We supply drive units to a large maker of classroom robot kits, who reopens our prices every year. Their next small two-wheeled robot car needs a left and a right drive wheel module, each with motor, gearing and wheel.

1. Volume: 100,000 pairs a year. This is a cheap product and cost decides most arguments; few different pieces to stock.
2. Supply is 6 V, at most 1 A a motor. Each wheel gives 0.078 N m at stall; the car reaches at least 0.7 m/s unloaded.
3. A 1 kg car runs without a break. At times each wheel carries 20 N, on level hard floors, for a few minutes. A knock may put 80 N on one tyre.
4. The car's two flat brackets have outer faces 75.8 mm apart. Two M3 bolts a side pass right through the module, one above the other, 17.5 mm apart and 23.8 mm behind the axle. Nothing turning may rub on the bracket.
5. A central battery tray, 80 mm wide, starts 32 mm behind the axle at axle height. Only leads and their plugs may cross its edge.
6. Limits: 230 mm over both wheels, 80 mm behind the axle, wheels up to 85 mm across, 170 g a pair. Keep 22 mm clear under the gearing with 20 N on the wheel.
7. The kit's other wheels must fit the drive: 5.4 mm round, two flats 3.6 mm apart, 7.9 mm long.
8. Pupils should see the gearing work.
9. Leave a place to add a speed-sensor disc to each motor later.
10. Each motor ends in a two-pole plug of 2.0 mm pitch.
11. Use is indoors and dry. Grease must stay inside.
12. The maker is an ordinary small-appliance firm with sheet metal, machining, plastics, printing and assembly. Its suppliers cover castings, rubber, springs, fasteners, motors, electronics and formed metal parts.

**Design reasoning**

**What the brief comes down to**

The worst steady case is 20 N on a tyre. Rolling (coefficient 0.02) takes 0.02 × 20 × 38.5 = 15 N mm, and bearing drag comes on top. The knock of 80 N sizes the shaft. Stall torque loads the teeth, and a 1 kg car that brakes until it skids loads them about twice as hard.

**1. Lay the motor along the car**

A motor parallel to the axle is simpler to gear. But 46 mm of motor shaft (with a free end for the sensor disc), two 1.2 mm walls and a 34 mm tyre, outside a bracket 37.9 mm from the centre, come to 120 mm a side. That is 241 mm across, against 230. Tucked inside the rim instead, the motor would be in the way of the kit's other wheels. So the motor points backwards and the gearing turns the corner. The width becomes 205 mm.

**2. A flat motor, made to order**

The tray's edge is 40 mm from the car's centre and the gearbox's middle is at 47.3 mm. A common 130-size can is about 15 mm thick, so its side would stand at 39.8 mm, inside the tray. I order a flat brushed motor of 18 × 10 mm, with 4.7 mN m/A and 7.6 ohms, its thermal cut-out included. It will cost more than a stock can. Stall current is 6 / 7.6 = 0.79 A. Its 2 mm shaft stands out 9 mm at the rear for the disc.

**3. 48:1, with the corner at the fast end**

- Torque: (0.79 − 0.15) A × 4.7 = 3.0 mN m at the motor. At an estimated efficiency of 0.55, 48:1 gives 0.079 N m.
- Speed: the motor is ordered for 9,600 rpm without load, so the wheel turns at 200 rpm. At 77 mm across that is 0.81 m/s.
- A worm does this in one step, but at an efficiency of 0.4 it gives only 58 mN m.
- Four meshes of module 0.5 do it instead: 24/8, 24/8, 24/9 and 24/12. The first is a crown gear, because its spur pinion needs no exact setting along the motor's shaft, as a bevel does.

In a straight row, the crown's axis would lie 25.25 mm behind the axle, and its 6.7 mm radius would cut into the tubes round the M3 bolts. Setting the second and third pins 3.4 mm to either side of the middle brings it to 20.25 mm, and the crown clears the tubes by about 0.15 mm.

The last mesh carries 78 / 6 = 13 N at stall, and about 26 N in a skid. Whether the teeth bear that isn't shown: their root stress and wear must be worked out before release. Nylon and acetal alternate, so like never runs on like. The three gears between motor and axle spin on bought 1.5 × 14 mm steel pins.

**4. A steel shaft for a wheel that overhangs**

The tread's middle is 35.3 mm from the housing's seam, and the flats start at 11.7 mm. At their root, 20 × 23.6 / 9.96 mm³ = 47 MPa, reversed every turn. Glass-filled nylon would be cheaper but would not last at that. Steel does: the notch at the 0.2 mm fillet makes it about 95 MPa, and mild steel bears some 150 MPa without end. It also takes the knock from below, at 190 MPa against a yield of about 300 MPa when cold worked; 80 N from the side, at the tread, would make it about 310 MPa, so the shaft needs a stronger cold-heading steel.

The load puts 51 N on the outer bearing and 31 N on the inner. Two flanged acetal liners take it, at about 2.5 MPa on the outer one and 31 / (3 × 2.7) = 3.8 MPa on the inner; their wear is still to be tested. Bores straight in the ABS would wear. Liner drag is 0.08 × (51 × 2.7 + 31 × 1.5) = 15 N mm. With rolling, the wheel needs 30 N mm, at 0.39 A.

The shaft's inner end stops 0.65 mm short of the mounting face, and 0.5 mm short with its end play taken up. A tail 0.5 mm longer would then be just flush, and the tolerances would decide whether it touches the bracket. The inner liner's grooves stop 1.3 mm before its end, against 0.8 mm in the outer one, or grease would get out past the tail.

**5. A clear box in two halves**

The housing is clear ABS, 37.8 × 22.5 × 18.8 mm with 1.2 mm walls, split on the motor's axis. A 12 mm collar holds the can, and lugs enter the can's windows. A lap along the sides and nose of the seam helps to keep grease in. The holes for the M3 bolts are 3.2 mm at their mouths, as 3.0 mm would leave a bolt almost no play; the tubes round them are still about 0.85 mm thick at the seam.

The inner half grips the three pins and alone sets their spacing. The outer half gives them 0.06 mm of room, and a slot for the crown's pin, because two mouldings never agree exactly on spacing. Four 1.6 × 14 mm screws close the box, two of them at the axle.

**6. A hollow tyre that doesn't cave in**

A 65 mm wheel would leave about 20 mm under the gearbox when loaded; 77 mm leaves about 26 mm. A solid silicone tyre would add some 40 g a wheel and break the mass limit. A sponge filling would hide the view. So the tyre is hollow, with a 1.5 mm tread, and two ribs on the rim end 0.2 mm under the tread and carry it. I estimate that it sinks 1.3 mm at 20 N.

The tyre stands 8.9 mm off the gearbox, which leaves room for the M3 heads or nuts. The wheel presses onto the flats, and one M2 × 6 screw holds it.

**7. The same pieces on both sides**

The left gearbox and wheel are the right ones turned over about the motor's axis, so every piece serves both sides. The motor itself is not turned over; its can fits the collar either way up. The tread's chevrons then point the other way, and one plug is wired the other way round at the driver.

**Making, at 200,000 of each made piece a year**

- Housing halves: injection moulded, parted at the seam, with 0.6° of draft.
- Gears, pinion and liners: injection moulded. The spur wheels' tooth gaps have full round bottoms to spare the roots.
- Rim: injection moulded. Two slides form the tyre's seat and the tread ribs.
- Tyre: clear silicone, pressed and cured. It has to stretch off its core, and later 29% over the rim's ribs.
- Output shaft: cold headed, which wastes far less steel than turning down from the 7.2 mm shoulder. Then trimmed, knurled, tapped and nickel plated.
- Bought: motor with leads and plug, pins, screws; also the tyre and shaft, from the rubber and formed-metal suppliers.

**Assembly**

1. Press the pinion onto the motor, with the shaft's rear end supported.
2. Press the output gear onto its shaft, up to the shoulder.
3. Press a liner into each half, and the three pins into the inner half.
4. Grease pins, journals and liner grooves. Lay in the crown, motor, second gear, third gear and output shaft, in that order.
5. Grease the teeth. Close the box and drive four screws.
6. Stretch the tyre on the rim, press on the wheel and drive its screw.
7. Run both ways at 6 V.

For service, one screw frees the wheel and gives access to the mounting bolts; with those out, four more open the box.

**Check against the brief**

| Need | Verdict |
|---|---|
| Cheap | Not costed; the special motor is the main risk, and needs a quote before release |
| Few pieces | Met: both sides use the same pieces |
| 0.078 N m at stall | To be tested: 0.079 worked out, so it hangs on the efficiency |
| 1 A | Met from rest and at stall, 0.79 A; missed if the motor is reversed at full speed, at about 1.4 A, so the car must ramp it |
| 0.7 m/s | To be tested: 0.81 m/s with the wheels free, less the gearing's drag; about 0.73 m/s under a 1 kg car, on estimated losses |
| 1 kg, without a break | To be tested: about 0.21 A |
| 20 N, a few minutes | To be tested: 0.39 A, with nothing in hand for slopes or carpet |
| 80 N knock | Shaft met for a knock from below, at 190 MPa against about 300 MPa; missed for a knock from the side, at about 310 MPa, until its steel is stronger; liners, housing and rim to be tested |
| Brackets and bolts | Met: flat face, holes 17.5 apart and 23.8 behind the axle, 3.2 mm at their mouths for M3; the shaft's end stays 0.5 mm off the bracket with its play taken up |
| Battery tray | Met at nominal sizes only: the right motor's lead eyes come nearest, and clear it by 0.4 mm, which the tolerances of tray and brackets must not use up; they are still to be added up |
| 230 mm wide | Met: 205 mm |
| 80 mm behind the axle | Met: 70.5 mm |
| 85 mm wheel | Met: 77 mm |
| 22 mm clear | To be tested: about 26 mm, with the estimated sink |
| 170 g | Met by estimate: planned at 130 g, but the pieces add up to about 148 g |
| Other wheels | Met: 5.4 mm, 3.6 mm over flats, 7.9 mm long |
| Visible gearing | Met: clear housing and wheel; the tread ribs may show as faint rings |
| Sensor disc | Met: 9 mm of free shaft; the tray limits the disc to about 14 mm across |
| Plug | Met: two poles at 2.0 mm |
| Grease kept in | To be tested: a plain lap, which would not keep water out |

One risk hangs on the car. There is no clutch: with 20 N on a wheel, reversing or shorting the motor at full speed could break teeth, so the car must ramp its motors. The car must also switch off a stalled motor. Both must still be agreed with its maker. If the car fails to switch off, 4.7 W in so small a can may burn a pupil, so the motor is ordered with a self-resetting thermal cut-out, counted within the 7.6 ohms. Tests must show that it trips at stall before the can is too hot to touch, yet holds at 0.21 A without a break and at 0.39 A for a few minutes.

design.py (build123d, millimetres) builds the pieces and their assembly, and ends with product, the parts list, where each made piece names the folder of its shop programs. Its other words: bodies: what moves as one, the first standing still; joins: how the copies of a body hold; joints: a tree, each at 0 in the pose drawn; couples: gears, screws, belts and cables; cables: drawn only; order: each copy with the way it comes from, and how far; show: about six seconds of the product at work; stands: false if it is held, hung or bolted down; mounted: what a wall, door or bench holds; part_of: the larger machine; carries: the load of its use; yearly: how many are made in a year; spec: the ratings, loads, sizes and flows of such a product; drives: what moves each axis.

FILE: design.py
"""Left and right drive wheel modules of a small two-wheeled robot car: brushed motor, 48:1 right-angle gearbox, spoked wheel."""

from functools import cache
from math import acos, asin, atan2, cos, degrees, pi, radians, sin, sqrt, tan

from build123d import *


# A module's own frame: the axle is z and points outboard, the nose is +x, the housing's seam lies on z = 0.
BOX_SPACING = 94.6  # between the middles of the two gearboxes
DRAFT = 0.6
TAPER = tan(radians(DRAFT))

# Housing
BOX_H, BOX_T = 22.5, 18.8
NOSE, REAR = 7.8, -30.0  # from the axle
HALF_T = BOX_T / 2
WALL = 1.2
FLOOR = HALF_T - WALL
ROOT_R = 0.4  # inside corners of mouldings
NOSE_R, REAR_R, EDGE_R = 3.0, 0.8, 0.6
COLLAR_L, COLLAR_H, COLLAR_T, COLLAR_R = 12.0, 20.2, 12.2, 1.0
SEAT_PLAY = 0.05  # a side, round the motor
MOUNT_X, MOUNT_PITCH, MOUNT_D, MOUNT_TUBE_D = -23.8, 17.5, 3.2, 5.1
SCREW_X, SCREW_PITCH, SCREW_POST_D = -27.6, 16.6, 4.0
NOSE_SCREW_X, NOSE_POST_D = 5.0, 4.8  # two more screws keep the seam shut at the axle
SCREW_D, SCREW_L, SCREW_CLEAR, SCREW_PILOT = 1.6, 14, 1.8, 1.1
HEAD_SEAT_D, HEAD_SEAT_DEPTH = 3.15, 1.4
PILOT_MOUTH_D = 2.0
LAP_W, LAP_H, LAP_PLAY = 0.55, 0.6, 0.05
PIN_D, PIN_L, PIN_BOSS_D, PIN_GRIP, PIN_CORE_D = 1.5, 14, 4.2, 0.02, 1.0
PIN_ROOM = 0.6  # over a pin's end in the outer half; it takes the longest pin of ISO 2338
PIN_PLAY, PIN_TRAVEL, PIN_LEAD = 0.06, 0.1, 0.2  # in the outer half; the crown's pin stands in a slot that points between the other two
LINER_FLANGE_T, LINER_FLANGE_W, LINER_LAND = 0.8, 1.0, 0.2  # the output shaft's bearings
LINER_GRIP, BEARING_PLAY = 0.08, 0.1  # pressing in closes the bore by 0.04
GROOVE_W, GROOVE_DEPTH, GROOVE_DAM = 1.0, 0.25, 0.8  # two grease grooves lie level, clear of the load, and are shut toward the outside
STOP_L, STOP_W, STOP_H, STOP_PLAY = 3.6, 1.0, 0.6, 0.05  # ribs beside a liner's flats keep it from turning
AXLE_BOSS_D, AXLE_BOSS_H = 10.4, 2.0  # carries the outer liner toward the wheel, in line with the wheel's stem
END_PLAY, LEAD_IN, BORE_LEAD = 0.15, 0.3, 0.15

# Gear train, 24/8 x 24/8 x 24/9 x 24/12 = 48
MODULE, PRESSURE_ANGLE = 0.5, 20
WHEEL_TEETH, MOTOR_TEETH, CROWN_PINION_TEETH, SECOND_PINION_TEETH, THIRD_PINION_TEETH = 24, 8, 8, 9, 12
SHIFT, BACKLASH = 0.35, 0.08  # pinions are shifted out and wheels in; the pinions give the backlash
ADDENDA = {WHEEL_TEETH: 0.9, CROWN_PINION_TEETH: 0.85, SECOND_PINION_TEETH: 0.9, THIRD_PINION_TEETH: 0.95}  # in modules, by number of teeth
PINION_ROOT_RISE, WHEEL_ROOT_RISE = 0.15, 0.32  # the gaps between the teeth have round bottoms; a wheel's is a full round that runs smoothly into its flanks
ZIGZAG = 3.4  # the second and third pin stand so far to either side of the middle
GEAR_PLAY = 0.08  # with gears and pins pushed through their play by the load, the spur meshes keep contact ratios of 1.1 and more
GEAR_BORE = PIN_D + GEAR_PLAY
CROWN_BACK, CROWN_ROOT, CROWN_TIP = -3.9, -2.75, -1.7  # levels along the axle
CROWN_SINK = 0.1  # the mesh presses the crown onto its boss, so its back and hub lie so far below the middle of their end play
CROWN_SECTIONS = ((5.8, 0.46, 14), (6.1, 0.57, 21), (6.7, 0.58, 32))  # radius, tooth thickness at the pitch plane, flank angle; these give the crown's backlash
SECOND_WHEEL, THIRD_WHEEL, OUTPUT_WHEEL = (-1.1, 0.4), (1.0, 3.0), (3.6, 6.4)  # from, to along the axle; wheels that overlap stand 0.6 apart
PINION_OVERHANG = 0.2
HUB_STUB_D, SECOND_HUB_TOP, THIRD_HUB_FOOT = 3.0, 4.7, -2.4  # long hubs keep the gears from rocking

SHAFT_D, SHAFT_FLATS, FLATS_L, SHOULDER_D = 5.4, 3.6, 7.9, 7.2
FLATS_FROM = HALF_T + AXLE_BOSS_H + 0.3
SHAFT_END = FLATS_FROM + FLATS_L
SHOULDER_FACE = FLOOR - LINER_FLANGE_T - END_PLAY
GEAR_SEAT_D, WAIST_D, TAIL_D, TAIL_SHOULDER, SHAFT_FILLET = 4.6, 4.4, 3.0, -5.4, 0.2  # the gear's seat is knurled
TAIL_GAP = 0.5  # from the tail to the car's bracket, with the end play taken up
TAIL_END = END_PLAY + TAIL_GAP - HALF_T
NYLON_GRIP = 0.04  # of a gear on its knurl
WHEEL_SCREW_D, WHEEL_SCREW_L, WHEEL_TAP_DEPTH, WHEEL_DRILL_D, WHEEL_DRILL_DEPTH = 2, 6, 5.2, 1.6, 6.4  # M2
# Each liner: its journal, its outside diameter, and the levels of its thrust face and its end in its own half
OUTER_LINER = (SHAFT_D, 7.6, SHOULDER_FACE + END_PLAY, HALF_T + AXLE_BOSS_H)
INNER_LINER = (TAIL_D, 5.4, END_PLAY - TAIL_SHOULDER, HALF_T)

# Wheel: z = 0 is the middle of the tread
WHEEL_AT = 35.3  # from the housing's seam
TYRE_R, TREAD_R, TYRE_W, SHOULDER_R = 36.0, 38.5, 34.0, 1.4
TYRE_WALL, SIDEWALL, BEAD_W, TYRE_STRETCH = 1.5, 1.9, 2.2, 0.55  # the beads are moulded 2% under their seat
BEAD_RING_R, BEAD_RING_STEP = 31.0, 0.4
PITCHES, BLOCK_DRAFT = 24, 4
SHOULDER_BLOCK, SHOULDER_ROW = (6.3, 4.0), 10.8
CHEVRON_BLOCK, CHEVRON_ROW, CHEVRON_ANGLE = (5.6, 4.1), 4.0, 45
RIM_W, RIM_BORE_R, RIM_SEAT_R, FLANGE_R, FLANGE_T, FLANGE_EDGE_R = 33.6, 26.2, 27.2, 29.0, 1.3, 0.6
RIB_W, RIB_H = 1.0, 0.7  # keeps each bead against its flange
TREAD_RIB_ROW, TREAD_RIB_ROOT_W, TREAD_RIB_TIP_W = 6.0, 1.2, 1.0  # two ribs round the barrel carry the hollow tyre's tread
TREAD_RIB_PLAY = 0.2  # under the unloaded tread, so that the smallest tyre doesn't bulge over them
BEAD_KEYS, BEAD_NOTCHES, BEAD_KEY_W, BEAD_KEY_H = 2, 16, 1.4, 1.1  # keys on the seats drive the tyre by notches in its beads
SPOKES, SPOKE_BACK, SPOKE_FACE, SPOKE_ROOT_W, SPOKE_TIP_W, WEB_R = 5, 12.4, 14.6, 11.0, 8.0, 24.4
HUB_D, HUB_BACK, HUB_FACE, HUB_EDGE_R, HUB_WALL = 19.0, 10.5, 18.0, 1.2, 1.6
RING_D, RING_FACE, RECESS_D, RECESS_FLOOR = 12.6, 20.0, 9.4, 15.5
STEM_D, STEM_BORE_D = 10.7, 6.8
SOCKET_GRIP, SOCKET_WEB, SOCKET_HOLE = 0.03, 1.6, 2.2
STEM_END = FLATS_FROM + SHAFT_FILLET - WHEEL_AT
SOCKET_FLOOR = SHAFT_END - WHEEL_AT

# Motor: its axis is z, the can's front lies on z = 0 and its flats face x.
# It is slimmer than a stock 130, and is ordered to this outline from a motor maker, with its leads and plug.
MOTOR_AT = REAR - SEAT_PLAY
CAN_D, CAN_FLATS, CAN_L, CAN_CORNER_R = 18.0, 10.0, 26.2, 1.6
CAN_T, CAN_FRONT_R, BOSS_D, BOSS_H = 0.4, 1.2, 5.8, 2.3
WINDOW_AT, WINDOW_L, WINDOW_W, WINDOW_R, WINDOW_DEPTH, LUG_H = -7.0, 4.0, 2.4, 0.5, 0.6, 0.45  # the collar's lugs stand in these
TAB_W, TAB_REACH = 2.0, 1.2
MOTOR_SHAFT_D, MOTOR_SHAFT_L, MOTOR_SHAFT_TIP = 2.0, 46.0, 5.6
PINION_L, MOTOR_SHAFT_PLAY = 2.9, 0.03  # the shaft comes knurled under the pinion
FLANGE_L, CAP_D, CAP_FLATS, CAP_L, CAP_CORNER_R, CAP_EDGE_R = 0.8, 15.4, 9.0, 3.3, 1.2, 0.6
CAP_BOSS_D, CAP_BOSS_H = 7.0, 1.1
CAP_BACK = -CAN_L - FLANGE_L - CAP_L
VENT_D, VENT_DEPTH, VENT_FROM_BACK = 0.8, 1.2, 1.4  # a small hole in each arc of the cap
TERMINAL_Y, POCKET_D, POCKET_DEPTH = 5.0, 2.8, 0.5
TERMINAL_W, TERMINAL_T, TERMINAL_L, TERMINAL_EYE_D = 1.6, 0.3, 2.0, 0.8  # solder tags
PLUG_W, PLUG_T, PLUG_L, PLUG_PITCH = 5.8, 4.5, 6.9, 2.0  # JST PH, two poles
LEAD_D = 0.9
EYE_X, EYE_PITCH, EYE_D, EYE_BORE, EYE_T = -5.7, 6.0, 2.4, 1.0, 1.2  # the leads pass these on the cap, which spares their solder


def centres(teeth):
    """Centre distance of a pinion and its wheel."""
    return MODULE * (teeth + WHEEL_TEETH) / 2


AXLE = Vector(0, 0)
THIRD_PIN = Vector(-sqrt(centres(THIRD_PINION_TEETH) ** 2 - ZIGZAG**2), ZIGZAG)
SECOND_PIN = Vector(THIRD_PIN.X - sqrt(centres(SECOND_PINION_TEETH) ** 2 - (2 * ZIGZAG) ** 2), -ZIGZAG)
CROWN_PIN = Vector(SECOND_PIN.X - sqrt(centres(CROWN_PINION_TEETH) ** 2 - ZIGZAG**2), 0)
# Each pin, the level of its foot, and the levels between which its gear lies
SPINDLES = ((CROWN_PIN, -7.3, CROWN_BACK, THIRD_WHEEL[1] + PINION_OVERHANG),
            (SECOND_PIN, -7.2, CROWN_BACK - 0.3, SECOND_HUB_TOP),
            (THIRD_PIN, -6.0, THIRD_HUB_FOOT, OUTPUT_WHEEL[1] + PINION_OVERHANG))
CROWN_R = CROWN_SECTIONS[-1][0]
UP = (Align.CENTER, Align.CENTER, Align.MIN)
DOWN = (Align.CENTER, Align.CENTER, Align.MAX)


def polar(radius, angle):
    return radius * cos(radians(angle)), radius * sin(radians(angle))


def pair(x, pitch):
    return (x, pitch / 2), (x, -pitch / 2)


REAR_SCREWS, NOSE_SCREWS = pair(SCREW_X, SCREW_PITCH), pair(NOSE_SCREW_X, SCREW_PITCH)


def turned(points, rounds=()):
    """A solid of revolution about z from (radius, z) corners; rounds: (index, radius) of those that are rounded."""
    with BuildPart() as solid:
        with BuildSketch(Plane.XZ) as section:
            with BuildLine():
                Polyline(*points, close=True)
            make_face()
            for index, radius in rounds:
                fillet(section.vertices().sort_by_distance((*points[index], 0))[0], radius)
        revolve(axis=Axis.Z)
    return solid.part


def drafted(d, start, end):
    """A boss or core pin on z, d across at its free end and wider toward its start."""
    return turned([(0, start), (d / 2 + abs(end - start) * TAPER, start), (d / 2, end), (0, end)])


def boss(d, face):
    """A boss that hangs from the housing's floor, with a rounded root."""
    root = d / 2 + (FLOOR - face) * TAPER
    return turned([(0, FLOOR + 0.1), (root + 2 * ROOT_R, FLOOR + 0.1), (root + 2 * ROOT_R, FLOOR), (root, FLOOR), (d / 2, face), (0, face)], rounds=((3, ROOT_R),))


def seat(d, mouth, floor, lead=LEAD_IN):
    """A plain bore on z with a lead-in at its mouth."""
    way = 1 if floor > mouth else -1
    return turned([(0, mouth), (d / 2 + lead, mouth), (d / 2, mouth + way * lead), (d / 2, floor), (0, floor)])


def flatted(d, flats, corner=0.0):
    """A circle with two flats, which face x."""
    with BuildSketch() as outline:
        Circle(d / 2)
        Rectangle(flats, d + 1, mode=Mode.INTERSECT)
        if corner:
            fillet(outline.vertices(), corner)
    return outline.sketch


def can_outline(grow=0.0):
    return flatted(CAN_D + 2 * grow, CAN_FLATS + 2 * grow, CAN_CORNER_R + grow)


# ---------------------------------------------------------------- housing

MOTOR_PLANE = Plane(origin=(MOTOR_AT, 0, 0), x_dir=(0, 0, 1), z_dir=(1, 0, 0))


def box_outline(inset=0.0):
    with BuildSketch() as outline:
        with Locations(((NOSE + REAR) / 2, 0)):
            Rectangle(NOSE - REAR - 2 * inset, BOX_H - 2 * inset)
        fillet(outline.vertices().group_by(Axis.X)[-1], NOSE_R - inset)
        if not inset:
            fillet(outline.vertices().group_by(Axis.X)[0], REAR_R)
    return outline.sketch


def housing_skin():
    """The outside of one half, standing on its seam."""
    with BuildPart() as skin:
        extrude(box_outline(), HALF_T, taper=DRAFT)
        fillet(skin.faces().sort_by(Axis.Z)[-1].edges(), EDGE_R)
        with BuildPart() as collar:
            with BuildSketch():
                with Locations((REAR - COLLAR_L, 0)):
                    Rectangle(COLLAR_L + WALL / 2, COLLAR_H, align=(Align.MIN, Align.CENTER))
            extrude(amount=COLLAR_T / 2, taper=DRAFT)
            fillet(collar.faces().sort_by(Axis.Z)[-1].edges().filter_by(Axis.X), COLLAR_R)
    return skin.part


def motor_seat():
    """The cradle for the can and its boss, less the lug that stands in the can's window."""
    with BuildPart() as cradle:
        with BuildSketch(MOTOR_PLANE.offset(WALL / 2)):
            add(can_outline(SEAT_PLAY))
        extrude(amount=-COLLAR_L - WALL)
        split(bisect_by=Plane(origin=(REAR, 0, BOSS_D / 2 - CAN_T), z_dir=(1, 0, TAPER)), keep=Keep.BOTTOM)
        with BuildSketch(MOTOR_PLANE):
            Circle(BOSS_D / 2 + SEAT_PLAY)
        extrude(amount=WALL + 0.5)
        with Locations(MOTOR_PLANE):
            Cone(BOSS_D / 2 + 0.5, BOSS_D / 2, 0.5, align=UP)
        with BuildSketch(Plane.XY.offset(CAN_FLATS / 2 + SEAT_PLAY)):
            with Locations((MOTOR_AT + WINDOW_AT, 0)):
                RectangleRounded(WINDOW_L - 2 * SEAT_PLAY, WINDOW_W - 2 * SEAT_PLAY, WINDOW_R)
        extrude(amount=-LUG_H, mode=Mode.SUBTRACT)
    return cradle.part


@cache
def housing_shell():
    """What both halves share: walls, corner posts, motor cradle and mounting holes."""
    with BuildPart() as shell:
        add(housing_skin())
        with BuildPart(mode=Mode.SUBTRACT) as room:
            extrude(box_outline(WALL), FLOOR, taper=DRAFT)
            fillet(room.faces().sort_by(Axis.Z)[-1].edges(), ROOT_R)
        with BuildPart(mode=Mode.PRIVATE) as posts:
            with Locations(*pair(MOUNT_X, MOUNT_PITCH)):
                add(drafted(MOUNT_TUBE_D, FLOOR, 0))
            for side in (1, -1):
                with BuildSketch(Plane.XY.offset(FLOOR)):
                    with Locations(((REAR + MOUNT_X) / 2, side * (SCREW_PITCH + SCREW_POST_D) / 2)):
                        Rectangle(MOUNT_X - REAR, 2 * SCREW_POST_D - 0.4)
                extrude(amount=-FLOOR, taper=DRAFT)
            with Locations(*NOSE_SCREWS):
                add(drafted(NOSE_POST_D, FLOOR, 0))
            extrude(box_outline(WALL / 2), FLOOR, mode=Mode.INTERSECT)
        add(posts.part)
        add(motor_seat(), mode=Mode.SUBTRACT)
        with Locations(*pair(MOUNT_X, MOUNT_PITCH)):
            add(drafted(MOUNT_D, 0, HALF_T), mode=Mode.SUBTRACT)
    return shell.part


def pin_seat(d, mouth, shoulder, travel=0.0, pad=1.0):
    """A seat for a pin, round or a slot along x; beyond its shoulder the boss is cored out down to the wall, unless only a pad is left."""
    with BuildPart() as hole:
        if travel:
            with BuildSketch(Plane.XY.offset(mouth)):
                SlotCenterToCenter(travel, d + 2 * PIN_LEAD)
            extrude(amount=PIN_LEAD, taper=45)
            extrude(hole.faces().sort_by(Axis.Z)[-1], shoulder - mouth - PIN_LEAD)
        else:
            add(seat(d, mouth, shoulder, lead=PIN_LEAD))
        if shoulder < FLOOR - pad:
            add(drafted(PIN_CORE_D, shoulder, FLOOR))
    return hole.part


def lap(width, height, start):
    """The strips along the inside of the seam, on both sides and across the nose."""
    with BuildPart() as strip:
        with BuildSketch(Plane.XY.offset(start)):
            add(box_outline(WALL - width))
            add(box_outline(WALL), mode=Mode.SUBTRACT)
            with Locations((MOUNT_X + MOUNT_TUBE_D / 2 + 1 - width, 0)):
                Rectangle(BOX_H, 2 * BOX_H, align=(Align.MAX, Align.CENTER), mode=Mode.SUBTRACT)
            with Locations(*NOSE_SCREWS):
                Rectangle(NOSE_POST_D + 2 - 2 * width, NOSE_POST_D + 2 - 2 * width, mode=Mode.SUBTRACT)
        extrude(amount=height)
    return strip.part


def liner(journal, d, face, end, dam=GROOVE_DAM):
    """A flanged plain bearing; its flange lies inside the gearbox and takes the shaft's thrust."""
    bore = journal + BEARING_PLAY
    with BuildPart() as bearing:
        add(turned([(0, face), (d / 2, face), (d / 2, end - LEAD_IN), (d / 2 - BORE_LEAD, end), (0, end)]))
        with BuildSketch(Plane.XY.offset(face)):
            Circle(d / 2 + LINER_FLANGE_W)
            Rectangle(2 * d, d + 2 * LINER_LAND, mode=Mode.INTERSECT)
        extrude(amount=LINER_FLANGE_T)
        add(seat(bore, face, end, lead=SHAFT_FILLET), mode=Mode.SUBTRACT)
        with BuildSketch(Plane.XY.offset(face)):
            SlotOverall(bore + 2 * GROOVE_DEPTH, GROOVE_W)
        extrude(amount=end - face - dam, mode=Mode.SUBTRACT)
    return bearing.part


@cache
def make_outer_liner():
    return liner(*OUTER_LINER)


@cache
def make_inner_liner():
    return liner(*INNER_LINER, dam=GROOVE_DAM + TAIL_GAP)  # the shaft's tail ends inside this liner and must cover the dam


def liner_stops(_, d, face, end):
    """A rib beside each flat of a liner's flange; its chamfer turns the flange into line as it is pressed home."""
    top = face + LINER_FLANGE_T - STOP_H
    with BuildPart() as stops:
        with Locations((0, 0, top)), Locations(*pair(0, d + 2 * (LINER_LAND + STOP_PLAY) + STOP_W)):
            Box(STOP_L, STOP_W, FLOOR - top + 0.1, align=UP)
        chamfer(stops.edges().filter_by(Axis.X).group_by(Axis.Z)[0].sort_by_distance((0, 0, top))[:2], LEAD_IN)
    return stops.part


def liner_seat(_, d, face, end):
    return seat(d - LINER_GRIP, face + LINER_FLANGE_T, end, lead=0.2)


@cache
def make_outer_half():
    """The wheel's side of the gearbox, standing on its seam."""
    with BuildPart() as half:
        add(housing_shell())
        for pin, foot, _, gear_top in SPINDLES:
            with Locations(pin):
                add(boss(PIN_BOSS_D, gear_top + END_PLAY))
                travel = PIN_TRAVEL if pin == CROWN_PIN else 0.0
                add(pin_seat(PIN_D + PIN_PLAY, gear_top + END_PLAY, foot + PIN_L + PIN_ROOM, travel, pad=0.0), mode=Mode.SUBTRACT)
        boss_r, boss_top = AXLE_BOSS_D / 2, HALF_T + AXLE_BOSS_H
        root_r = boss_r + AXLE_BOSS_H * TAPER
        add(turned([(0, HALF_T - 0.1), (root_r + 2 * ROOT_R, HALF_T - 0.1), (root_r + 2 * ROOT_R, HALF_T), (root_r, HALF_T), (boss_r, boss_top), (0, boss_top)],
                   rounds=((3, ROOT_R), (4, LEAD_IN))))
        add(liner_stops(*OUTER_LINER))
        add(liner_seat(*OUTER_LINER), mode=Mode.SUBTRACT)
        with Locations(*REAR_SCREWS, *NOSE_SCREWS):
            add(drafted(SCREW_CLEAR, 0, HALF_T), mode=Mode.SUBTRACT)
            add(drafted(HEAD_SEAT_D, HALF_T, HALF_T - HEAD_SEAT_DEPTH), mode=Mode.SUBTRACT)
        add(lap(LAP_W + LAP_PLAY, LAP_H + END_PLAY, 0), mode=Mode.SUBTRACT)
    return half.part


@cache
def make_inner_half():
    """The chassis's side of the gearbox, standing on its seam; it is fitted turned over about x."""
    with BuildPart() as half:
        add(housing_shell())
        for pin, foot, gear_foot, _ in SPINDLES:
            with Locations((pin.X, -pin.Y)):
                add(boss(PIN_BOSS_D, END_PLAY - gear_foot))
                add(pin_seat(PIN_D - PIN_GRIP, END_PLAY - gear_foot, -foot), mode=Mode.SUBTRACT)
        away = SECOND_PIN - CROWN_PIN
        with BuildSketch(Plane.XY.offset(END_PLAY - SPINDLES[1][2])):  # a half collar carries the second gear past the crown
            with Locations(Location((SECOND_PIN.X, -SECOND_PIN.Y), -degrees(atan2(away.Y, away.X)))):
                Circle(PIN_BOSS_D / 2 - 0.05)
                Circle(PIN_D / 2 + 0.22, mode=Mode.SUBTRACT)
                Rectangle(PIN_BOSS_D, PIN_BOSS_D, align=(Align.MAX, Align.CENTER), mode=Mode.SUBTRACT)
        extrude(amount=SPINDLES[1][2] - SECOND_WHEEL[0], taper=DRAFT)
        _, liner_d, liner_face, _ = INNER_LINER
        add(boss(liner_d + 2 * WALL, liner_face + LINER_FLANGE_T))
        add(liner_stops(*INNER_LINER))
        add(liner_seat(*INNER_LINER), mode=Mode.SUBTRACT)
        with Locations(*REAR_SCREWS, *NOSE_SCREWS):
            add(drafted(SCREW_PILOT, 0, FLOOR), mode=Mode.SUBTRACT)
            add(seat(SCREW_PILOT, 0, 1, lead=LEAD_IN + 0.05), mode=Mode.SUBTRACT)
        with Locations(*REAR_SCREWS):
            add(drafted(PILOT_MOUTH_D, HALF_T, FLOOR), mode=Mode.SUBTRACT)
        add(lap(LAP_W, -LAP_H, 0))
    return half.part


# ---------------------------------------------------------------- gears


@cache
def involute_teeth(teeth, shift, addendum, backlash):
    """A spur gear's outline, with a tooth on +x."""
    alpha = radians(PRESSURE_ANGLE)
    pitch_r = MODULE * teeth / 2
    base_r, root_r, tip_r = pitch_r * cos(alpha), pitch_r + MODULE * (shift - 1.25), pitch_r + MODULE * (shift + addendum)
    foot_r = root_r + (WHEEL_ROOT_RISE if teeth == WHEEL_TEETH else PINION_ROOT_RISE)
    half_at_base = (MODULE * (pi / 2 + 2 * shift * tan(alpha)) - backlash) / (2 * pitch_r) + tan(alpha) - alpha
    flank = []
    for step in range(5):
        r = base_r + (tip_r - base_r) * (step / 4) ** 1.5
        roll = acos(base_r / r)
        flank.append((r, degrees(half_at_base - tan(roll) + roll)))
    foot, tip = flank[0][1], flank[-1][1]
    with BuildSketch() as outline:
        with BuildLine():
            for tooth in range(teeth):
                middle, following = 360 * tooth / teeth, 360 * (tooth + 1) / teeth
                for side in (-1, 1):
                    Spline(*[polar(r, middle + side * half) for r, half in flank])
                    Line(polar(foot_r, middle + side * foot), polar(base_r, middle + side * foot))
                ThreePointArc(polar(tip_r, middle - tip), polar(tip_r, middle), polar(tip_r, middle + tip))
                ThreePointArc(polar(foot_r, middle + foot), polar(root_r, (middle + following) / 2), polar(foot_r, following - foot))
        make_face()
    return outline.sketch


def teeth_between(teeth, start, end, backlash=BACKLASH):
    """A wheel or pinion between two levels."""
    form = (-SHIFT, ADDENDA[teeth], 0.0) if teeth == WHEEL_TEETH else (SHIFT, ADDENDA[teeth], backlash)
    with BuildPart() as gear:
        with BuildSketch(Plane.XY.offset(start)):
            add(involute_teeth(teeth, *form))
        extrude(amount=end - start)
    return gear.part


def gear_bore(start, end, d=GEAR_BORE, lead=BORE_LEAD):
    r = d / 2
    return turned([(0, start), (r + lead, start), (r, start + lead), (r, end - lead), (r + lead, end), (0, end)])


@cache
def make_motor_pinion():
    with BuildPart() as pinion:
        add(teeth_between(MOTOR_TEETH, 0, PINION_L, backlash=0.0))
        add(seat(MOTOR_SHAFT_D - NYLON_GRIP, 0, PINION_L, lead=BORE_LEAD), mode=Mode.SUBTRACT)
    return pinion.part


def crown_tooth():
    """A face gear's tooth on +x: its flanks lean more with the radius, and are eased at both ends so that the middle bears."""
    pitch_plane, foot = -MODULE * MOTOR_TEETH / 2, CROWN_ROOT - 0.05
    with BuildPart() as tooth:
        for radius, thickness, lean in CROWN_SECTIONS:
            low, high = (thickness / 2 + (pitch_plane - level) * tan(radians(lean)) for level in (foot, CROWN_TIP))
            with BuildSketch(Plane.YZ.offset(radius - 0.06)):
                Polygon((-low, foot), (low, foot), (high, CROWN_TIP), (-high, CROWN_TIP), align=None)
        loft(ruled=True)
    return tooth.part


@cache
def make_crown_gear():
    back, pinion_top, top = CROWN_BACK - CROWN_SINK, SECOND_WHEEL[1] + PINION_OVERHANG, SPINDLES[0][3] - CROWN_SINK
    with BuildPart() as gear:
        add(turned([(0, back), (CROWN_R, back), (CROWN_R, CROWN_ROOT), (0, CROWN_ROOT)]))
        with PolarLocations(0, WHEEL_TEETH):
            add(crown_tooth())
        add(teeth_between(CROWN_PINION_TEETH, CROWN_ROOT, pinion_top))
        add(drafted(HUB_STUB_D, pinion_top, top))
        add(gear_bore(back, top), mode=Mode.SUBTRACT)
    return gear.part


@cache
def make_second_gear():
    top = THIRD_WHEEL[1] + PINION_OVERHANG
    with BuildPart() as gear:
        add(teeth_between(WHEEL_TEETH, *SECOND_WHEEL))
        add(teeth_between(SECOND_PINION_TEETH, SECOND_WHEEL[1], top))
        add(drafted(HUB_STUB_D, top, SECOND_HUB_TOP))
        add(gear_bore(SECOND_WHEEL[0], SECOND_HUB_TOP), mode=Mode.SUBTRACT)
    return gear.part


@cache
def make_third_gear():
    top = OUTPUT_WHEEL[1] + PINION_OVERHANG
    with BuildPart() as gear:
        add(teeth_between(WHEEL_TEETH, *THIRD_WHEEL))
        add(teeth_between(THIRD_PINION_TEETH, THIRD_WHEEL[1], top))
        add(drafted(HUB_STUB_D, THIRD_WHEEL[0], THIRD_HUB_FOOT))
        add(gear_bore(THIRD_HUB_FOOT, top), mode=Mode.SUBTRACT)
    return gear.part


@cache
def make_output_gear():
    with BuildPart() as gear:
        add(teeth_between(WHEEL_TEETH, *OUTPUT_WHEEL))
        add(gear_bore(*OUTPUT_WHEEL, d=GEAR_SEAT_D - NYLON_GRIP, lead=SHAFT_FILLET), mode=Mode.SUBTRACT)
    return gear.part


def shaft_profile():
    """The output shaft's half section before its flats: tail, waist, the gear's seat, shoulder and journal."""
    tail, waist, gear, shoulder, journal = (d / 2 for d in (TAIL_D, WAIST_D, GEAR_SEAT_D, SHOULDER_D, SHAFT_D))
    low, high = OUTPUT_WHEEL
    return [(0, TAIL_END), (tail - LEAD_IN, TAIL_END), (tail, TAIL_END + LEAD_IN), (tail, TAIL_SHOULDER), (waist, TAIL_SHOULDER),
            (waist, low - LEAD_IN), (gear, low), (gear, high), (shoulder, high), (shoulder, SHOULDER_FACE), (journal, SHOULDER_FACE),
            (journal, SHAFT_END - LEAD_IN), (journal - LEAD_IN, SHAFT_END), (0, SHAFT_END)]


@cache
def make_output_shaft():
    with BuildPart() as shaft:
        add(turned(shaft_profile(), rounds=[(corner, SHAFT_FILLET) for corner in (3, 7, 8, 9, 10)]))
        with BuildSketch(Plane.XZ):
            with Locations(*[(side * (SHAFT_FLATS + SHAFT_D) / 2, FLATS_FROM) for side in (1, -1)]):
                RectangleRounded(SHAFT_D, 2 * FLATS_L, SHAFT_FILLET, align=(Align.CENTER, Align.MIN))
        extrude(amount=SHAFT_D, both=True, mode=Mode.SUBTRACT)
        screw_r, drill_r, thread_end, floor = WHEEL_SCREW_D / 2, WHEEL_DRILL_D / 2, SHAFT_END - WHEEL_TAP_DEPTH, SHAFT_END - WHEEL_DRILL_DEPTH
        add(turned([(0, SHAFT_END), (screw_r + BORE_LEAD, SHAFT_END), (screw_r, SHAFT_END - BORE_LEAD), (screw_r, thread_end), (drill_r, thread_end),
                    (drill_r, floor), (0, floor - 0.3 * WHEEL_DRILL_D)]), mode=Mode.SUBTRACT)
    return shaft.part


# ---------------------------------------------------------------- wheel


def spoke_window():
    """The opening between two spokes, about +x."""
    root_r, half_pitch = HUB_D / 2 + 0.3, 180 / SPOKES
    root_angle = half_pitch - degrees(asin(SPOKE_ROOT_W / 2 / root_r)) + 2
    tip_angle = half_pitch - degrees(asin(SPOKE_TIP_W / 2 / WEB_R))
    with BuildSketch() as window:
        with BuildLine():
            Polyline(polar(WEB_R, -tip_angle), polar(root_r, -root_angle), polar(root_r, root_angle), polar(WEB_R, tip_angle))
            ThreePointArc(polar(WEB_R, tip_angle), (WEB_R, 0), polar(WEB_R, -tip_angle))
        make_face()
        fillet(window.vertices(), 0.6)
    return window.sketch


def bead_key():
    """The section of a key on the rim's seat, and of a notch in the tyre's bead, on +x."""
    foot, top = RIM_SEAT_R - TYRE_STRETCH - 0.15, RIM_SEAT_R + BEAD_KEY_H
    with BuildSketch() as outline:
        with Locations((foot, 0)):
            Trapezoid(BEAD_KEY_W + 0.4, top - foot, 84, rotation=-90, align=(Align.CENTER, Align.MIN))
        fillet(outline.vertices().group_by(Axis.X)[-1], ROOT_R)
    return outline.sketch


def tread_rib():
    """A rib round the barrel on z = 0, up to the inside of the tread; its root and its tip are rounded."""
    root, tip = TREAD_RIB_ROOT_W / 2, TREAD_RIB_TIP_W / 2
    half = [(RIM_SEAT_R - 0.1, root + 2 * ROOT_R), (RIM_SEAT_R, root + 2 * ROOT_R), (RIM_SEAT_R, root), (TYRE_R - TYRE_WALL - TREAD_RIB_PLAY, tip)]
    return turned([*half, *[(r, -z) for r, z in half[::-1]]], rounds=[(corner, ROOT_R) for corner in (2, 3, 4, 5)])


@cache
def make_rim():
    edge, web_top = RIM_W / 2, HUB_FACE - HUB_WALL - 0.3
    flange, bead = edge - FLANGE_T, edge - FLANGE_T - BEAD_W - 0.1
    outside = [(FLANGE_R, edge), (FLANGE_R, flange + 0.05), (RIM_SEAT_R, flange), (RIM_SEAT_R, bead), (RIM_SEAT_R + RIB_H, bead - 0.1),
               (RIM_SEAT_R + RIB_H, bead - RIB_W + 0.1), (RIM_SEAT_R, bead - RIB_W)]
    waist_r = RIM_BORE_R - (edge + SPOKE_BACK) * TAPER
    stem_r, hub_r, ring_r, bore_r = STEM_D / 2, HUB_D / 2, RING_D / 2, STEM_BORE_D / 2
    screw_seat = SOCKET_FLOOR + SOCKET_WEB
    with BuildPart() as rim:
        barrel = [(RIM_BORE_R, edge), *outside, *[(r, -z) for r, z in outside[::-1]], (RIM_BORE_R, -edge), (waist_r, SPOKE_BACK),
                  (hub_r - 0.5, SPOKE_BACK), (hub_r - 0.5, SPOKE_FACE), (RIM_BORE_R - 0.2, SPOKE_FACE)]
        add(turned(barrel, rounds=[(corner, FLANGE_EDGE_R) for corner in (0, 1, 14, 15, 16, 19)]))
        with Locations((0, 0, TREAD_RIB_ROW), (0, 0, -TREAD_RIB_ROW)):
            add(tread_rib())
        with BuildSketch(Plane.XY.offset(bead - RIB_W / 2), Plane.XY.offset(-edge + FLANGE_T / 2)):
            with PolarLocations(0, BEAD_KEYS):
                add(bead_key())
        extrude(amount=edge - FLANGE_T / 2 - bead + RIB_W / 2)
        hub = [(hub_r, HUB_BACK), (hub_r + 0.05, SPOKE_BACK), (hub_r - 0.05, HUB_FACE), (ring_r + 0.05, HUB_FACE), (ring_r, RING_FACE),
               (RECESS_D / 2 + 0.05, RING_FACE), (RECESS_D / 2, RECESS_FLOOR), (bore_r + (RECESS_FLOOR - screw_seat) * TAPER, RECESS_FLOOR),
               (bore_r, screw_seat), (SOCKET_HOLE / 2, screw_seat), (SOCKET_HOLE / 2, STEM_END), (stem_r, STEM_END),
               (stem_r + (web_top - STEM_END) * TAPER, web_top), (hub_r - HUB_WALL - 0.1, web_top), (hub_r - HUB_WALL, HUB_BACK)]
        add(turned(hub, rounds=((2, HUB_EDGE_R), (3, ROOT_R), (4, 0.6), (5, 0.5), (6, ROOT_R), (8, ROOT_R), (11, 0.5), (12, ROOT_R), (13, ROOT_R))))
        with BuildSketch(Plane.XY.offset(SPOKE_BACK)):
            with PolarLocations(0, SPOKES):
                add(spoke_window())
        extrude(amount=SPOKE_FACE - SPOKE_BACK, mode=Mode.SUBTRACT)
        socket = flatted(SHAFT_D - SOCKET_GRIP, SHAFT_FLATS - SOCKET_GRIP)
        with BuildSketch(Plane.XY.offset(STEM_END)):
            add(socket)
        extrude(amount=SOCKET_FLOOR - STEM_END, mode=Mode.SUBTRACT)
        chamfer(rim.faces().sort_by(Axis.Z)[0].inner_wires()[0].edges(), 0.4)
    return rim.part


def tread_block(size, row, turn):
    """One block on +x, with its top on the tread's circle."""
    with BuildPart() as block:
        with BuildSketch(Plane.YZ.offset(TYRE_R - 0.5)):
            with Locations((0, row)):
                Rectangle(*size, rotation=turn)
        extrude(amount=TREAD_R - TYRE_R + 1, taper=BLOCK_DRAFT)
        Cylinder(TREAD_R, TYRE_W, mode=Mode.INTERSECT)
    return block.part


def tyre_room():
    """Half the section of the tyre's inside, from the bead to the tread."""
    side, bead = TYRE_W / 2 - SIDEWALL, RIM_W / 2 - FLANGE_T - BEAD_W
    return [(RIM_SEAT_R - TYRE_STRETCH, bead), (FLANGE_R, bead), (BEAD_RING_R, side), (TYRE_R - TYRE_WALL, side)]


@cache
def make_tyre():
    side, flange = TYRE_W / 2, RIM_W / 2 - FLANGE_T
    half = [*tyre_room()[::-1], (RIM_SEAT_R - TYRE_STRETCH, flange), (FLANGE_R + 0.1, flange), (FLANGE_R + 0.1, side - BEAD_RING_STEP),
            (BEAD_RING_R, side - BEAD_RING_STEP), (BEAD_RING_R + BEAD_RING_STEP, side), (TYRE_R, side)]
    section = [*half, *[(r, -z) for r, z in half[::-1]]]
    with BuildPart() as tyre:
        add(turned(section, rounds=((0, 1.0), (9, SHOULDER_R), (10, SHOULDER_R), (19, 1.0))))
        with BuildSketch():
            with PolarLocations(0, BEAD_NOTCHES):
                add(bead_key())
        extrude(amount=side, both=True, mode=Mode.SUBTRACT)
        with PolarLocations(0, PITCHES, start_angle=180 / PITCHES):
            add([tread_block(SHOULDER_BLOCK, way * SHOULDER_ROW, 0) for way in (1, -1)])
        with PolarLocations(0, PITCHES):
            add([tread_block(CHEVRON_BLOCK, way * CHEVRON_ROW, way * CHEVRON_ANGLE) for way in (1, -1)])
    return tyre.part


# ---------------------------------------------------------------- motor, a bought unit


def can_tabs(play=0.0):
    """Two tabs of the can's rim, bent into grooves of the end cap."""
    with BuildPart() as tabs:
        with BuildSketch(Plane.XY.offset(-CAN_L - FLANGE_L)):
            Circle(CAN_D / 2 + play)
            Rectangle(TAB_W + 2 * play, 2 * CAN_D, mode=Mode.INTERSECT)
            Rectangle(CAN_D, CAN_D - 2 * (TAB_REACH + play), mode=Mode.SUBTRACT)
        extrude(amount=FLANGE_L)
        with Locations((0, 0, -CAN_L)):
            Cylinder(CAN_D / 2 - CAN_T - play, FLANGE_L - CAN_T, align=DOWN, mode=Mode.SUBTRACT)
    return tabs.part


@cache
def make_motor_can():
    """Magnets, rotor and front bush lie inside."""
    with BuildPart() as can:
        extrude(can_outline(), -CAN_L)
        fillet(can.faces().sort_by(Axis.Z)[-1].edges(), CAN_FRONT_R)
        add(turned([(0, 0), (BOSS_D / 2, 0), (BOSS_D / 2, BOSS_H), (0, BOSS_H)], rounds=((2, 2 * CAN_T),)))
        add(can_tabs())
        with BuildSketch(Plane.YZ.offset(CAN_FLATS / 2), Plane.YZ.offset(-CAN_FLATS / 2)):
            with Locations((0, WINDOW_AT)):
                RectangleRounded(WINDOW_W, WINDOW_L, WINDOW_R)
        extrude(amount=WINDOW_DEPTH, both=True, mode=Mode.SUBTRACT)
        Hole((MOTOR_SHAFT_D + MOTOR_SHAFT_PLAY) / 2)
    return can.part


@cache
def make_end_cap():
    """Brushes, commutator and rear bush lie inside."""
    flange_back, boss_end = -CAN_L - FLANGE_L, CAP_BACK - CAP_BOSS_H
    with BuildPart() as cap:
        with BuildSketch(Plane.XY.offset(flange_back)):
            add(flatted(CAP_D, CAP_FLATS, CAP_CORNER_R))
        extrude(amount=-CAP_L, taper=DRAFT)
        fillet(cap.faces().sort_by(Axis.Z)[0].edges(), CAP_EDGE_R)
        with BuildSketch(Plane.XY.offset(flange_back)):
            add(can_outline())
        extrude(amount=FLANGE_L)
        with BuildSketch(Plane.XY.offset(-CAN_L)):
            with Locations(*pair(EYE_X, EYE_PITCH)):
                Circle(EYE_D / 2)
                Rectangle(CAN_T - EYE_X - CAP_FLATS / 2, EYE_D, align=(Align.MIN, Align.CENTER))
                Circle(EYE_BORE / 2, mode=Mode.SUBTRACT)
        extrude(amount=-EYE_T)
        add(turned([(0, CAP_BACK), (CAP_BOSS_D / 2, CAP_BACK), (CAP_BOSS_D / 2 - 0.1, boss_end), (0, boss_end)], rounds=((2, ROOT_R),)))
        add(can_tabs(SEAT_PLAY), mode=Mode.SUBTRACT)
        with Locations(*pair(0, 2 * TERMINAL_Y)):
            add(drafted(POCKET_D, CAP_BACK, CAP_BACK + POCKET_DEPTH), mode=Mode.SUBTRACT)
        with BuildSketch(Plane.XZ.offset(CAP_D / 2), Plane.XZ.offset(-CAP_D / 2)):
            with Locations((0, CAP_BACK + VENT_FROM_BACK)):
                Circle(VENT_D / 2)
        extrude(amount=VENT_DEPTH, both=True, mode=Mode.SUBTRACT)
        Cylinder((MOTOR_SHAFT_D + MOTOR_SHAFT_PLAY) / 2, MOTOR_SHAFT_L, align=DOWN, mode=Mode.SUBTRACT)
    return cap.part


@cache
def make_terminal():
    """A flat tag with an eye for its lead; it leaves the cap on z = 0."""
    with BuildPart() as tag:
        with BuildSketch(Plane.YZ) as outline:
            Rectangle(TERMINAL_W, TERMINAL_L, align=(Align.CENTER, Align.MAX))
            fillet(outline.vertices().group_by(Axis.Y)[0], ROOT_R)
            with Locations((0, TERMINAL_W / 2 - TERMINAL_L)):
                Circle(TERMINAL_EYE_D / 2, mode=Mode.SUBTRACT)
        extrude(amount=TERMINAL_T / 2, both=True)
    return tag.part


@cache
def make_motor_shaft():
    with BuildPart() as shaft:
        Cylinder(MOTOR_SHAFT_D / 2, MOTOR_SHAFT_L, align=DOWN)
        chamfer(shaft.edges().filter_by(GeomType.CIRCLE), 0.2)
    return shaft.part


# ---------------------------------------------------------------- standard parts


def make_gear_pin():
    with BuildPart() as pin:
        Cylinder(PIN_D / 2, PIN_L, align=UP)
        chamfer(pin.edges().filter_by(GeomType.CIRCLE), PIN_D / 10)
    return pin.part


def tapping_screw(d, length):
    """Pan head with a cross recess; the head bears on z = 0."""
    head_r, head_h = 0.95 * d, 0.83 * d
    with BuildPart() as screw:
        add(turned([(0, -length), (0.1 * d, -length), (d / 2, 0.8 * d - length), (d / 2, 0), (head_r, 0), (head_r, head_h), (0, head_h)], rounds=((5, 0.4 * d),)))
        with Locations(Location((0, 0, head_h)), Location((0, 0, head_h), (0, 0, 90))):
            Box(d, 0.22 * d, head_h / 2, align=DOWN, mode=Mode.SUBTRACT)
    return screw.part


def make_housing_screw():
    return tapping_screw(SCREW_D, SCREW_L)


def make_wheel_screw():
    """ISO 7045 pan head with a cross recess; the head bears on z = 0."""
    d, length = WHEEL_SCREW_D, WHEEL_SCREW_L
    head_h, point = 0.8 * d, 0.12 * d
    with BuildPart() as screw:
        add(turned([(0, -length), (d / 2 - point, -length), (d / 2, point - length), (d / 2, 0), (d, 0), (d, head_h), (0, head_h)], rounds=((5, 0.45 * d),)))
        with Locations(Location((0, 0, head_h)), Location((0, 0, head_h), (0, 0, 90))):
            Box(d, 0.22 * d, head_h / 2, align=DOWN, mode=Mode.SUBTRACT)
    return screw.part


def make_plug():
    """Its leads enter at y = 0; a rib keys it."""
    with BuildPart() as plug:
        Box(PLUG_W, PLUG_L, PLUG_T - 1, align=(Align.CENTER, Align.MIN, Align.CENTER))
        with Locations((0, 0, -(PLUG_T - 1) / 2)):
            Box(PLUG_PITCH, PLUG_L - 1, 0.6, align=(Align.CENTER, Align.MIN, Align.MAX))
            Box(PLUG_W, 1.2, 1, align=(Align.CENTER, Align.MIN, Align.MAX))
        with Locations((-PLUG_PITCH / 2, PLUG_L, 0), (PLUG_PITCH / 2, PLUG_L, 0)):
            Box(0.8, PLUG_L, 0.8, mode=Mode.SUBTRACT)
    return plug.part


# ---------------------------------------------------------------- places


def meshed(wheel_angle, wheel_at, pinion_at, teeth):
    """The angle at which a pinion's teeth stand in its wheel's gaps."""
    line = degrees(atan2((pinion_at - wheel_at).Y, (pinion_at - wheel_at).X))
    return line + 180 + (180 - (wheel_angle - line) * WHEEL_TEETH) / teeth

THIRD_ANGLE = meshed(0, AXLE, THIRD_PIN, THIRD_PINION_TEETH)
SECOND_ANGLE = meshed(THIRD_ANGLE, THIRD_PIN, SECOND_PIN, SECOND_PINION_TEETH)
CROWN_ANGLE = meshed(SECOND_ANGLE, SECOND_PIN, CROWN_PIN, CROWN_PINION_TEETH)
PINION_ANGLE = (180 / WHEEL_TEETH - CROWN_ANGLE) * WHEEL_TEETH / MOTOR_TEETH

# The left module is the right one, turned over about the motor's axis; both motors lie the same way up.
MODULES = [Plane(origin=(way * BOX_SPACING / 2, 0, TREAD_R), x_dir=(0, 1, 0), z_dir=(way, 0, 0)).location for way in (1, -1)]
MOTORS = [module * MOTOR_PLANE.location * Rot(0, 0, 180 * side) for side, module in enumerate(MODULES)]
OVER = Rot(180, 0, 0)
PLUG_AT = Plane(origin=(-CAN_FLATS / 2 - PLUG_T / 2 + 0.3, 0, -COLLAR_L - PLUG_L - 0.5), x_dir=(0, 1, 0), z_dir=(1, 0, 0)).location  # beside the can

if __name__ == "__main__":
    housing_screw, wheel_screw, gear_pin, plug = make_housing_screw(), make_wheel_screw(), make_gear_pin(), make_plug()
    assembly = Compound(children=[
        *[at * OVER * make_inner_half() for at in MODULES],  # Inner half
        *[at * make_outer_half() for at in MODULES],  # Outer half
        *[at * Pos(x, y, HALF_T - HEAD_SEAT_DEPTH) * housing_screw for at in MODULES for x, y in REAR_SCREWS + NOSE_SCREWS],  # Housing screw
        *[at * Pos(pin.X, pin.Y, foot) * gear_pin for at in MODULES for pin, foot, *_ in SPINDLES],  # Gear pin
        *[at * Location(CROWN_PIN, CROWN_ANGLE) * make_crown_gear() for at in MODULES],  # Crown gear
        *[at * Location(SECOND_PIN, SECOND_ANGLE) * make_second_gear() for at in MODULES],  # Second gear
        *[at * Location(THIRD_PIN, THIRD_ANGLE) * make_third_gear() for at in MODULES],  # Third gear
        *[at * make_output_gear() for at in MODULES],  # Output gear
        *[at * make_output_shaft() for at in MODULES],  # Output shaft
        *[at * OVER * make_inner_liner() for at in MODULES],  # Inner liner
        *[at * make_outer_liner() for at in MODULES],  # Outer liner
        *[at * Pos(0, 0, WHEEL_AT) * make_rim() for at in MODULES],  # Rim
        *[at * Pos(0, 0, WHEEL_AT) * Rot(0, 0, side * 360 / BEAD_NOTCHES) * make_tyre() for side, at in enumerate(MODULES)],  # Tyre
        *[at * Pos(0, 0, SHAFT_END + SOCKET_WEB) * wheel_screw for at in MODULES],  # Wheel screw
        *[at * make_motor_can() for at in MOTORS],  # Motor can
        *[at * make_end_cap() for at in MOTORS],  # End cap
        *[at * Pos(x, y, CAP_BACK + POCKET_DEPTH) * make_terminal() for at in MOTORS for x, y in pair(0, 2 * TERMINAL_Y)],  # Terminal
        *[at * Pos(0, 0, MOTOR_SHAFT_TIP) * make_motor_shaft() for at in MOTORS],  # Motor shaft
        *[at * Pos(0, 0, MOTOR_SHAFT_TIP - PINION_L) * Rot(0, 0, PINION_ANGLE) * make_motor_pinion() for at in MOTORS],  # Motor pinion
        *[at * PLUG_AT * plug for at in MOTORS],  # Plug
    ])

SIDES = ("right", "left")
STALL_TORQUE, WHEEL_LOAD = 0.078, 20  # N m at 6 V; N, for 2 kg on each wheel
MOTOR = "small brushed DC motor, flat can 18 x 10, 6 V, 9600 rpm, shaft 2 at both ends; 2 magnets, 3 coils, 3 segments, 2 brushes, varistor, self-resetting thermal cut-out, 7.6 ohms in all"
FORWARD, AXLE_WAY = [0, 1, 0], [-1, 0, 0]


def copies(name, side, count=1):
    """The names of one module's copies of a piece."""
    return [f"{name}-{side * count + number + 1}" for number in range(count)]


def copy(name, side):
    return copies(name, side)[0]


def spot(place, *point):
    return list((place * Pos(*point)).position)


def bodies(side):
    name = SIDES[side]
    return {
        f"{name} wheel": [copy(piece, side) for piece in ("Output shaft", "Output gear", "Rim", "Tyre", "Wheel screw")],
        f"{name} third gear": copies("Third gear", side),
        f"{name} second gear": copies("Second gear", side),
        f"{name} crown gear": copies("Crown gear", side),
        f"{name} rotor": [copy(piece, side) for piece in ("Motor shaft", "Motor pinion")],
    }


def joins(side):
    pressed = [("Inner liner", "Inner half"), ("Outer liner", "Outer half"), ("Output gear", "Output shaft"), ("Motor pinion", "Motor shaft"),
               ("Rim", "Output shaft")]
    return [
        *[[pin, copy("Inner half", side), "press"] for pin in copies("Gear pin", side, 3)],  # this half sets the gears' centres; the outer one steadies the pins and shuts them in
        *[[copy(piece, side), copy(other, side), "press"] for piece, other in pressed],
    ]


def joints(side):
    name, module = SIDES[side], MODULES[side]
    hinges = [(body, spot(module, at.X, at.Y, 0), AXLE_WAY) for body, at in (("wheel", AXLE), ("third gear", THIRD_PIN), ("second gear", SECOND_PIN), ("crown gear", CROWN_PIN))]
    hinges.append(("rotor", spot(MOTORS[side], 0, 0, 0), FORWARD))
    return [{"name": f"{name} {body}", "type": "hinge", "on": "frame", "moves": f"{name} {body}", "at": at, "axis": axis} for body, at, axis in hinges]


def couples(side):
    name = SIDES[side]
    train = [("third gear", "wheel", -THIRD_PINION_TEETH, "Third gear", "Output gear"),
             ("second gear", "third gear", -SECOND_PINION_TEETH, "Second gear", "Third gear"),
             ("crown gear", "second gear", -CROWN_PINION_TEETH, "Crown gear", "Second gear"),
             ("rotor", "crown gear", (1, -1)[side] * MOTOR_TEETH, "Motor pinion", "Crown gear")]
    return [{"follows": f"{name} {follows}", "drive": f"{name} {drive}", "ratio": WHEEL_TEETH / teeth, "between": [copy(pinion, side), copy(wheel, side)]}
            for follows, drive, teeth, pinion, wheel in train]


def cables(side):
    """Two leads from the terminals to the plug."""
    motor, tip = MOTORS[side], CAP_BACK + POCKET_DEPTH - TERMINAL_L + TERMINAL_W / 2
    found = []
    for way, colour in ((-1, "red"), (1, "black")):
        route = [((-TERMINAL_T / 2, way * TERMINAL_Y, tip), (-1, -0.2 * way, -0.2)), ((EYE_X, way * EYE_PITCH / 2, -CAN_L - EYE_T - 0.3), (0, 0, 1)),
                 ((EYE_X, way * EYE_PITCH / 2, 0.3 - CAN_L), (0, 0, 1)), (spot(PLUG_AT, way * PLUG_PITCH / 2, 0, 0), (0, 0, 1))]
        through = [["frame", spot(motor, *at), list(Vector(spot(motor, *heading)) - motor.position)] for at, heading in route]
        found.append({"d": LEAD_D, "finish": f"{colour} plastic", "through": through})
    return found


def order(side):
    name, outboard, inboard = SIDES[side], [(1, -1)[side], 0, 0], [(-1, 1)[side], 0, 0]
    one = lambda piece: copies(piece, side)
    put = lambda what, way, travel: {"put": what, "from": way, "travel": travel}
    return [
        {"group": f"{name} motor", "steps": [  # the pinion is pressed flush with the shaft's tip, with the shaft's rear end supported
            {"put": one("Motor can") + one("End cap") + copies("Terminal", side, 2) + one("Motor shaft")}, put(one("Motor pinion"), FORWARD, 6)]},
        {"group": f"{name} axle", "steps": [{"put": one("Output shaft")}, put(one("Output gear"), inboard, 18)]},
        {"group": f"{name} lid", "steps": [{"put": one("Outer half")}, put(one("Outer liner"), inboard, 14)]},
        {"group": f"{name} wheel", "steps": [{"put": one("Rim")}, put(one("Tyre"), outboard, 40)]},
        {"group": f"{name} module", "steps": [
            {"put": one("Inner half")}, put(copies("Gear pin", side, 3), outboard, 14), put(one("Inner liner"), outboard, 14), put(one("Crown gear"), outboard, 16),
            put([f"@{name} motor"], outboard, 18), put(one("Second gear"), outboard, 14), put(one("Third gear"), outboard, 14),
            # Teeth, pins, journals and the grooves of both liners are greased before the box is shut
            put([f"@{name} axle"], outboard, 22), put([f"@{name} lid"], outboard, 22), put(copies("Housing screw", side, 4), outboard, 18),
            put([f"@{name} wheel"], outboard, 14), put(one("Wheel screw"), outboard, 50), put(one("Plug"), [-1, 0, 0], 8)]},
        put([f"@{name} module"], outboard, 40),
    ]


def both(entries):
    return [entry for side in range(len(SIDES)) for entry in entries(side)]


product = {
    "name": "Drive wheel modules, left and right",
    "yearly": 100000,
    "pieces": {
        "Inner half": {"folder": "inner_half", "material": "ABS", "finish": "clear"},
        "Outer half": {"folder": "outer_half", "material": "ABS", "finish": "clear"},
        "Housing screw": {"bought": f"TAPPING {SCREW_D}x{SCREW_L}"},
        "Gear pin": {"bought": f"ISO2338 {PIN_D}x{PIN_L}"},
        "Motor pinion": {"folder": "motor_pinion", "material": "PA6", "finish": "white plastic"},
        "Crown gear": {"folder": "crown_gear", "material": "acetal (POM)", "finish": "white plastic"},
        "Second gear": {"folder": "second_gear", "material": "PA6", "finish": "white plastic"},
        "Third gear": {"folder": "third_gear", "material": "acetal (POM)", "finish": "white plastic"},
        "Output gear": {"folder": "output_gear", "material": "PA6", "finish": "white plastic"},
        "Output shaft": {"folder": "output_shaft", "material": "cold-heading steel C10C", "finish": "nickel"},
        "Inner liner": {"folder": "inner_liner", "material": "acetal (POM)", "finish": "dark grey plastic"},
        "Outer liner": {"folder": "outer_liner", "material": "acetal (POM)", "finish": "dark grey plastic"},
        "Rim": {"folder": "rim", "material": "ABS", "finish": "clear"},
        "Tyre": {"folder": "tyre", "material": "silicone", "finish": "clear"},
        "Wheel screw": {"bought": f"ISO7045 M{WHEEL_SCREW_D}x{WHEEL_SCREW_L}"},
        "Motor can": {"bought": MOTOR, "material": "steel", "finish": "zinc steel", "grams": 15.5},
        "End cap": {"bought": MOTOR, "material": "PA6", "finish": "light grey plastic", "grams": 0.8},
        "Terminal": {"bought": MOTOR, "material": "brass C260", "finish": "tin", "grams": 0.007},
        "Motor shaft": {"bought": MOTOR, "material": "stainless steel 420", "finish": "stainless steel", "grams": 1.1},
        "Plug": {"bought": "JST PH plug, 2 poles, 2 A", "material": "PA6", "finish": "white plastic", "grams": 0.15},
    },
    "bodies": {"frame": ["Inner half-1", "Inner half-2"], **bodies(0), **bodies(1)},
    "joins": both(joins),
    "joints": both(joints),
    "couples": both(couples),
    # The greatest load, 20 N on the tread, puts 51 N and 31 N on the liners. Steel in greased acetal (0.08) then drags
    # 0.08 x (51 x 2.7 + 31 x 1.5) = 15 N mm, and rolling (0.02) takes 15: the rated torque, at 0.39 A, for level floors and
    # runs of some minutes. A car of 1 kg takes a quarter of that, at 0.21 A, and may run without a break.
    "drives": [{"joint": f"{name} wheel", "by": [copy("Motor can", side), copy("Motor shaft", side)], "rated": 0.03, "peak": STALL_TORQUE, "speed": 1200, "brake": False}
               for side, name in enumerate(SIDES)],
    # Supply: one rail of 6 V from the car's battery and its switch, which is the stop; 0.15 A a motor running free, 0.8 A at stall.
    # Each motor hangs on one 1 A H-bridge of the car's board: plug (2 A), red lead (28 AWG), terminal, motor,
    # terminal, black lead, plug. The modules have no brake, encoder or sensor; the fuse and the cut-off for a stalled
    # motor (4.7 W) belong to the car. The motor's own thermal cut-out stands behind them.
    "cables": both(cables),
    "order": both(order),
    "show": [
        {"move": {"right wheel": 540, "left wheel": 540}, "seconds": 2},
        {"move": {"right wheel": 900, "left wheel": 180}, "seconds": 2},
        {"move": {"right wheel": 0, "left wheel": 0}, "seconds": 2},
    ],
    "carries": [{"on": [copy("Tyre", side)], "newtons": WHEEL_LOAD, "way": [0, 0, 1]} for side in (0, 1)],
    "spec": {
        "grams": 130,
        "volts": 6,
        "loads": [{"joint": f"{name} wheel", "newton_metres": STALL_TORQUE} for name in SIDES],
    },
    "stands": False,
    "mounted": ["Inner half-1", "Inner half-2"],  # each against a bracket of the car, by two M3 bolts through both halves
    "part_of": "two-wheeled robot car",
}
